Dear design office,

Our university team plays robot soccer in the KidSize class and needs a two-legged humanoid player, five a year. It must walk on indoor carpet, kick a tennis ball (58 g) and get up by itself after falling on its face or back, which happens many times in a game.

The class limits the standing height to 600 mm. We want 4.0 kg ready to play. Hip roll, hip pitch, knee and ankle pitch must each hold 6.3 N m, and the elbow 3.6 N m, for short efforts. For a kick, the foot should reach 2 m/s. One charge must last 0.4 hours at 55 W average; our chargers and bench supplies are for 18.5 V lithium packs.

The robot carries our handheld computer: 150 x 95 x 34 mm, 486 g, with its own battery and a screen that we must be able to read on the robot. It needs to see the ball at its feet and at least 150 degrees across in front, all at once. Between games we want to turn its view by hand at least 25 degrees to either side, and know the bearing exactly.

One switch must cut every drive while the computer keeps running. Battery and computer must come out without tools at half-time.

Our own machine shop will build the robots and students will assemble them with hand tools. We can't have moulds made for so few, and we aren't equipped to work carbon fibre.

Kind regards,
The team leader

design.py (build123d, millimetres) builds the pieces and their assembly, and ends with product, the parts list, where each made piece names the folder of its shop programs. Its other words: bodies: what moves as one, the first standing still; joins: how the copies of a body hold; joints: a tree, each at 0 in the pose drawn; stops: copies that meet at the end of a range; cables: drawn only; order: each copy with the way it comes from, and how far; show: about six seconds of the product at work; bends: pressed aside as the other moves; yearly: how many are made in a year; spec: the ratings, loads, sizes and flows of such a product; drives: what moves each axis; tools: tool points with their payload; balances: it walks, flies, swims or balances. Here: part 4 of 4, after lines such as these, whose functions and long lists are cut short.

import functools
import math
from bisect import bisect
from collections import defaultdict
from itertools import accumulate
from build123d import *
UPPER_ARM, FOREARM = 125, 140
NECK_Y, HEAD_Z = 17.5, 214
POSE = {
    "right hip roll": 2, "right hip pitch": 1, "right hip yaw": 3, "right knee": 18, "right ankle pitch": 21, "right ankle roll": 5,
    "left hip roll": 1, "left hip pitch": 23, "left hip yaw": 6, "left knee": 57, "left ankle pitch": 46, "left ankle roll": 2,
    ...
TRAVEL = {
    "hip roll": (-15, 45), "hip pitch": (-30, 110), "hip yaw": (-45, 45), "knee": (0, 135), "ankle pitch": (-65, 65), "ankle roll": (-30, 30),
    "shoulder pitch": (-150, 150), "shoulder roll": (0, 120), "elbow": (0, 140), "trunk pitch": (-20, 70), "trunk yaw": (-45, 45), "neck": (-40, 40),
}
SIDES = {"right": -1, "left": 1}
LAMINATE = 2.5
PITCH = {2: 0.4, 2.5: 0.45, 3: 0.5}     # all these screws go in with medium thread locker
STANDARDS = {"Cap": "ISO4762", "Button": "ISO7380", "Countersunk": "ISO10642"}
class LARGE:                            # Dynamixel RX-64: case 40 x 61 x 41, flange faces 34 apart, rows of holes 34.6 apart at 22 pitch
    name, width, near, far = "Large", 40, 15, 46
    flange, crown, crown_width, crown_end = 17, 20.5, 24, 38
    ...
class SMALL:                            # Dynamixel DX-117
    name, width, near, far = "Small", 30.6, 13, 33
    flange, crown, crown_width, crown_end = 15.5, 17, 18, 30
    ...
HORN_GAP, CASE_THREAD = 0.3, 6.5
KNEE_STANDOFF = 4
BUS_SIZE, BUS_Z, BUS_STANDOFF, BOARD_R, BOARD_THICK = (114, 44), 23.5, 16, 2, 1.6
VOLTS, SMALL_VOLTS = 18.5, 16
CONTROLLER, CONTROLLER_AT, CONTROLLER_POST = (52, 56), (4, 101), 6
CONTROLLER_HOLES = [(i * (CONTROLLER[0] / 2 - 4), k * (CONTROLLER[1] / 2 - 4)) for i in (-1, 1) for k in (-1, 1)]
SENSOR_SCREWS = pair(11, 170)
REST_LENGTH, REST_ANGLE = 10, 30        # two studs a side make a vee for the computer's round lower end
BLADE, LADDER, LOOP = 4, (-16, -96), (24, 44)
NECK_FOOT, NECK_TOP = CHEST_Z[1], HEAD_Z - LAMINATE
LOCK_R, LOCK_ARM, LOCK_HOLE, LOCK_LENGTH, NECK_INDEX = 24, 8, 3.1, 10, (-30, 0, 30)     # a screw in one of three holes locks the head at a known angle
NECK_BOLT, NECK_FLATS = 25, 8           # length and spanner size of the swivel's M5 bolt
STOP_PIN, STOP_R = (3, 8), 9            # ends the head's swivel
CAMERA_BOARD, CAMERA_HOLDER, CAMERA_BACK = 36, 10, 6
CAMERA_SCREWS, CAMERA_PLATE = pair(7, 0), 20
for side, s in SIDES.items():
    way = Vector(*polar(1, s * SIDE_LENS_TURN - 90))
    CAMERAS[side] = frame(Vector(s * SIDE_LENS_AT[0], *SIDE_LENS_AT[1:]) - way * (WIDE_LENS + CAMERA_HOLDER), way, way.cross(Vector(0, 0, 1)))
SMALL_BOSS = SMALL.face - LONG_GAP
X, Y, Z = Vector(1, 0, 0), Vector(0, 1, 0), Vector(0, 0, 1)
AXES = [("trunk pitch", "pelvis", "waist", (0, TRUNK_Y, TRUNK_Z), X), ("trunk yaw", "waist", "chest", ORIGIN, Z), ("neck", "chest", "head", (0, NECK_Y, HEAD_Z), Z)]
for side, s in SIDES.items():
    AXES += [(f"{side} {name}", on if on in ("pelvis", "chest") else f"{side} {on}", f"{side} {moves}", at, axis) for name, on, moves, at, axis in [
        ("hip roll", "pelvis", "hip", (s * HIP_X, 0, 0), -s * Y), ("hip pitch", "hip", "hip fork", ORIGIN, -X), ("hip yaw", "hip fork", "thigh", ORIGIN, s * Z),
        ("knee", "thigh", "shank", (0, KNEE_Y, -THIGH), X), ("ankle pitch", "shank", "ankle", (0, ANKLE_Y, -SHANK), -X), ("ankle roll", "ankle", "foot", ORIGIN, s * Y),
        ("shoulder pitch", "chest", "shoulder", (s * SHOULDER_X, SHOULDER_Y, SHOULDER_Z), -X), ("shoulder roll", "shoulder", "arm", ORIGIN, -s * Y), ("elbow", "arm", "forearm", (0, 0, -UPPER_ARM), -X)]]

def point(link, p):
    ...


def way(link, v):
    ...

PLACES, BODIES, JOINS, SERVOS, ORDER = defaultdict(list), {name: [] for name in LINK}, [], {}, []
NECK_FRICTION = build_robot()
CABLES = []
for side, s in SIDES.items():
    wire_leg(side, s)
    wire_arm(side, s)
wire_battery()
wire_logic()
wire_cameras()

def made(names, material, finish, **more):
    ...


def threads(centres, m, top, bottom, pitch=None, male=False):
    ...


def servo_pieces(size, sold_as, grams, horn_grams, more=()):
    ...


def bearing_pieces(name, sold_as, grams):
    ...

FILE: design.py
BLACK, CARBON, MAGENTA = "#18181b anodised", "#1d1f20 plastic", "#f04aa0 plastic"
LENS_THREAD = threads([(0, 0)], 12, 0, -7, 0.5, male=True)
PIECES = {
    **made(["Foot fork", "Ankle cross", "Left shank", "Right shank", "Left thigh", "Right thigh", "Hip fork", "Hip cross", "Hip yoke", "Pelvis", "Waist bracket",
            "Chest frame", "Cradle", "Shoulder fork", "Upper arm", "Neck post", "Ankle nose", "Yaw plate", "Spine", "Trunk cheek", "Neck block", "Apron carrier",
            "Toe plate", "Neck brace", "Battery case", "Case post", "Knee spacer"], "aluminium 6061-T6", BLACK),
    **made(["Idler disc", "Long idler cap", "Short idler cap", "Yaw hub"], "aluminium 6061-T6", "aluminium"),
    **made(["Left sole", "Right sole", "Forearm", "Head base", "Head rib", "Head shelf", "Camera plate", "Case shelf", "Case end"], "phenolic laminate", CARBON),
    **made(["Left arm guard", "Right arm guard"], "ABS", CARBON, flexible=True),
    **made(["Chest cover"], "leather", CARBON, flexible=True),
    **made(["Case cover"], "ABS", CARBON),
    **made(["Belly strip", "Apron"], "leather", CARBON, flexible=True),
    **made(["Belly binding", "Apron binding", "Chest binding", "Left arm binding", "Right arm binding"], "fabric", "black fabric", flexible=True),
    **made(["Thigh band", "Shank band", "Forearm tape"], "PET", MAGENTA, flexible=True),
    **made(["Chest pad", "Left arm liner", "Right arm liner", "Guard wedge", "Head padding", "Case pad", "Battery liner"], "foam", "#48443f foam"),
    **made(["Face mask"], "resin", "#252425 paint"),
    **made(["Bus board"], "FR4", "green"),
    **servo_pieces(LARGE, "bus servo Dynamixel RX-64, 15 to 21 V, 6.3 N m, 200:1, RS-485", 116, 8),
    **servo_pieces(SMALL, "bus servo Dynamixel DX-117, 12 to 18.5 V, 3.6 N m at 16 V, 193:1, RS-485", 66, 4, threads([(0, 0)], 3, -SMALL_BOSS, CASE_THREAD - SMALL_BOSS)),
    **bearing_pieces("Disc bearing", "ball bearing MR128 8 x 12 x 3.5", 1),
    **bearing_pieces("Cap bearing", "flanged ball bearing MF105 5 x 10 x 3", 1),
    **bearing_pieces("Yaw bearing", "slim crossed roller bearing 20 x 31 x 5, 1.3 kN, 16 N m", 15),
    "Servo plug": {"bought": "keyed 4-pole side-entry crimp plug, 2.5 pitch, 3 A", "finish": "#e8e4d8 plastic", "material": "PA6", "grams": 0.3},
    "Signal plug": {"bought": "keyed 5-pole crimp plug, 2.5 pitch, 3 A", "finish": "#e8e4d8 plastic", "material": "PA6", "grams": 0.4},
    "Sensor plug": {"bought": "keyed 6-pole crimp plug, 2.5 pitch, 3 A", "finish": "#e8e4d8 plastic", "material": "PA6", "grams": 0.5},
    "Signal socket": {"bought": "keyed 5-pole board header, 2.5 pitch, 3 A", "finish": "#e8e4d8 plastic", "grams": 0.4},
    "Loom plug": {"bought": "Micro-Fit 3.0 latching crimp plug, 2 x 3 poles, 8.5 A", "finish": "black plastic", "material": "PA6", "grams": 1},
    "Loom socket": {"bought": "Micro-Fit 3.0 board header, 2 x 3 poles, 8.5 A", "finish": "black plastic", "grams": 1},
    "Converter": {"bought": "surface-mount step-down converter module, 9 to 40 V in, set to 16 V, 18 A", "finish": "#2b2d30 plastic", "grams": 15},
    "Thermal pad": {"bought": "thermal gap pad 20 x 12 x 3, 3 W/mK", "finish": "grey rubber", "material": "silicone", "grams": 2},
    "USB plug": {"bought": "USB A plug, moulded on its lead", "finish": "black plastic", "material": "PA6", "grams": 3},
    "USB angle plug": {"bought": "USB A angle plug, moulded on its lead", "finish": "black plastic", "material": "PA6", "grams": 2},
    "Computer": {"bought": "handheld computer, 4.5 inch screen, with its own battery", "finish": "#191c26 plastic", "grams": 470},
    "Screen": {"bought": "handheld computer, 4.5 inch screen, with its own battery", "finish": "#8fa6c4 plastic", "material": "glass", "grams": 16},
    "Controller": {"bought": "HCS12 microcontroller module, 5 V", "finish": "#1e5a32 plastic", "grams": 22, "threads": threads(CONTROLLER_HOLES, 2.5, 0, CONTROLLER_POST)},
    "Attitude sensor": {"bought": "attitude sensor, two-axis accelerometer 1.5 g and two gyros 300 deg/s, 5 V, with its lead", "finish": "#1e5a32 plastic", "grams": 9, "threads": threads(SENSOR_SCREWS, 2, 0, 5.5)},
    "USB hub": {"bought": "USB 2.0 hub, 4 ports, 5 V, with its lead", "finish": "#d9772b plastic", "grams": 12},
    "Serial adapter": {"bought": "USB to RS-232 adapter, 5 V, with both leads", "finish": "#22357a plastic", "grams": 10},
    "Camera": {"bought": "USB board camera 752 x 480, 5 V, M12 lens holder, with its lead", "finish": "#17191a plastic", "grams": 14,
               "threads": threads(CAMERA_SCREWS, 2, -CAMERA_BACK, 4.5 - CAMERA_BACK) + threads([(0, 0)], 12, CAMERA_HOLDER, 0, 0.5)},
    "Wide lens": {"bought": "wide-angle lens, 95 deg, M12 x 0.5", "finish": "#0d0e14 plastic", "grams": 4, "threads": LENS_THREAD},
    "Fisheye lens": {"bought": "fisheye lens, 140 deg, M12 x 0.5", "finish": "#3d5546 paint", "grams": 16, "threads": LENS_THREAD},
    "Eye": {"bought": "toy eye 17 mm", "finish": "white plastic", "material": "PS", "grams": 0.4},
    "Pupil": {"bought": "toy eye 17 mm", "finish": "black plastic", "material": "PS", "grams": 0.1},
    "Battery": {"bought": "lithium polymer pack, 5 cells, 18.5 V 1900 mAh 30 C, with protection board and thermistor", "finish": "#a9adb3 plastic", "grams": 265},
    "Switch": {"bought": "SWITCH rocker", "finish": "black plastic"},
    **{f"Battery {half}": {"bought": f"XT60 {half}, 2 poles, keyed, 60 A", "finish": "#e0b020 plastic", "grams": 3.5} for half in ("socket", "plug")},
    **{f"{place} hook-and-loop": {"bought": "self-adhesive hook-and-loop tape, both halves", "finish": "black fabric", "material": "fabric", "grams": 1} for place in ("Arm", "Chest")},
    "Cable tie": {"bought": "nylon zip tie, 2.5 wide, drawn tight and trimmed", "finish": "black plastic", "material": "PA6", "grams": 0.1},
    "Cable clip": {"bought": "self-adhesive nylon cable clip for 4 mm", "finish": "black plastic", "material": "PA6", "grams": 0.1},
    "Battery strap": {"bought": "hook-and-loop strap 8 mm", "finish": "black fabric", "material": "fabric", "grams": 1},
    "Computer strap": {"bought": "rubber-faced hook-and-loop strap 8 mm", "finish": "black fabric", "material": "fabric", "grams": 2},
    **{name: {"bought": f"STANDOFF M3x{length}"} for name, length in (("Standoff", BUS_STANDOFF), ("Knee standoff", KNEE_STANDOFF), ("Rest stud", REST_LENGTH))},
    "Spring pin": {"bought": "slotted spring pin ISO 8752, 4 x 12", "finish": "blackened steel", "grams": 0.7},
    "Stop pin": {"bought": f"ISO2338 {STOP_PIN[0]}x{STOP_PIN[1]}"},
    "Clinch nut": {"bought": "CLINCH M2.5"},
    "Neck bolt": {"bought": f"ISO4017 M5x{NECK_BOLT}"},
    "Lock nut": {"bought": "ISO7040 M5"},
    "Nylon washer": {"bought": "nylon washer 5.3 x 15 x 1", "finish": "white plastic", "material": "PA6", "grams": 0.2},
    "Large washer": {"bought": "large washer ISO7093 M5, 15 x 1, zinc steel", "finish": "zinc steel", "material": "mild steel S235", "grams": 1.2},
    "Rubber washer": {"bought": "rubber washer 5.3 x 15 x 3, NBR 60 Shore A", "finish": "black rubber", "material": "rubber NBR", "grams": 0.6},
    **{name: {"bought": f"{STANDARDS[name.split()[0]]} {name.split()[2]}", "finish": "stainless steel"} for name in PLACES if " screw " in name},
}


def joint(name, on, moves, at, axis):
    low, high = TRAVEL[name.removeprefix("right ").removeprefix("left ")]
    return {"name": name, "type": "hinge", "on": on, "moves": moves, "at": point(on, at), "axis": way(on, axis), "range": [low - POSE[name], high - POSE[name]],
            **({"holds_by": list(NECK_FRICTION), "after": {"neck lock": -360 * LAMINATE / PITCH[3]}} if name == "neck" else {})}


NECK_LOCK = {"name": "neck lock", "type": "screw", "on": "chest", "moves": "lock screw", "at": point("chest", (LOCK_R, NECK_Y, NECK_TOP)), "axis": way("chest", Z), "pitch": PITCH[3],
             "range": [-360 * LOCK_LENGTH / PITCH[3], 0], "comes_out": True}


def drive(name):
    """The peak is the servo's holding torque; a quarter of it can be kept up without overheating. The speed is without load."""
    size = LARGE if SERVOS[name][0].startswith(LARGE.name) else SMALL
    return {"joint": name, "by": SERVOS[name], "rated": size.torque / 4, "peak": size.torque, "speed": size.speed, "brake": False}


def stance(seconds, **angles):
    return {"move": {name: angles.get(name.replace(" ", "_"), POSE[name]) - POSE[name] for name in SERVOS}, "seconds": seconds}


# What folds the apron aside when a thigh rises
APRON_LIFTERS = [name for side in SIDES for name in BODIES[f"{side} hip fork"] + BODIES[f"{side} thigh"]
                 if name.startswith(("Hip fork", "Yaw", f"{side.capitalize()} thigh", "Cap screw M2.5x8", "Cap screw M2x10", "Cap screw M2x16"))]

# What folds the chest cover's hem when the trunk bows
HEM_FOLDERS = ["Spine-1", "Trunk cheek-1", "Trunk cheek-2", "Spring pin-1", "Spring pin-3", "Apron carrier-1"] + [SERVOS[f"{side} hip pitch"][0] for side in SIDES]

product = {
    "name": "KidSize soccer humanoid",
    "yearly": 5,
    "pieces": PIECES,
    "bodies": BODIES,
    "joins": JOINS,
    "joints": [joint(*axis) for axis in AXES] + [NECK_LOCK],
    "stops": [{"joint": "neck", "at": end - POSE["neck"], "between": ["Stop pin-1", "Head base-1"]} for end in TRAVEL["neck"]],
    "drives": [drive(name) for name in SERVOS],
    "tools": [{"on": f"Forearm-{k + 1}", "at": point(f"{side} forearm", (s * (SMALL.face + BLADE / 2), 0, -FOREARM)), "payload_kg": 0} for k, (side, s) in enumerate(SIDES.items())],
    "balances": True,
    "bends": [[soft, hard] for soft in ("Belly strip-1", "Belly binding-1") for hard in ("Chest cover-1", "Chest frame-1")]
             + [["Chest cover-1", hard] for hard in HEM_FOLDERS]
             + [[soft, lifter] for soft in ("Apron-1", "Apron binding-1") for lifter in APRON_LIFTERS],
    "cables": CABLES,
    "order": ORDER,
    "show": [
        stance(1.2, left_hip_pitch=-5, left_knee=90, left_ankle_pitch=30, left_hip_roll=10, trunk_pitch=15, trunk_yaw=-20,
               left_shoulder_pitch=55, left_elbow=75, right_shoulder_pitch=-45, right_shoulder_roll=35, right_elbow=20),
        stance(0.6, left_hip_pitch=50, left_knee=10, left_ankle_pitch=-15, left_hip_yaw=15, left_hip_roll=8, trunk_yaw=20,
               left_shoulder_pitch=-45, left_shoulder_roll=35, right_shoulder_pitch=60, right_elbow=80),
        stance(1),
        stance(1, right_hip_pitch=48, right_knee=95, right_ankle_pitch=47, right_hip_roll=10, right_ankle_roll=10, right_hip_yaw=15,
               left_hip_pitch=22, left_knee=42, left_ankle_pitch=20, left_shoulder_pitch=35, right_shoulder_pitch=-35),
        stance(1.3, left_shoulder_pitch=130, right_shoulder_pitch=130, left_shoulder_roll=40, right_shoulder_roll=40, left_elbow=40, right_elbow=40,
               left_hip_roll=15, left_ankle_roll=15),
        stance(1.1),
    ],
    "spec": {"grams": 4000, "volts": VOLTS, "watts": 55, "run_hours": 0.4,
             "loads": [{"joint": f"right {name}", "newton_metres": LARGE.torque} for name in ("hip roll", "hip pitch", "knee", "ankle pitch")] + [{"joint": "right elbow", "newton_metres": SMALL.torque}]},
}
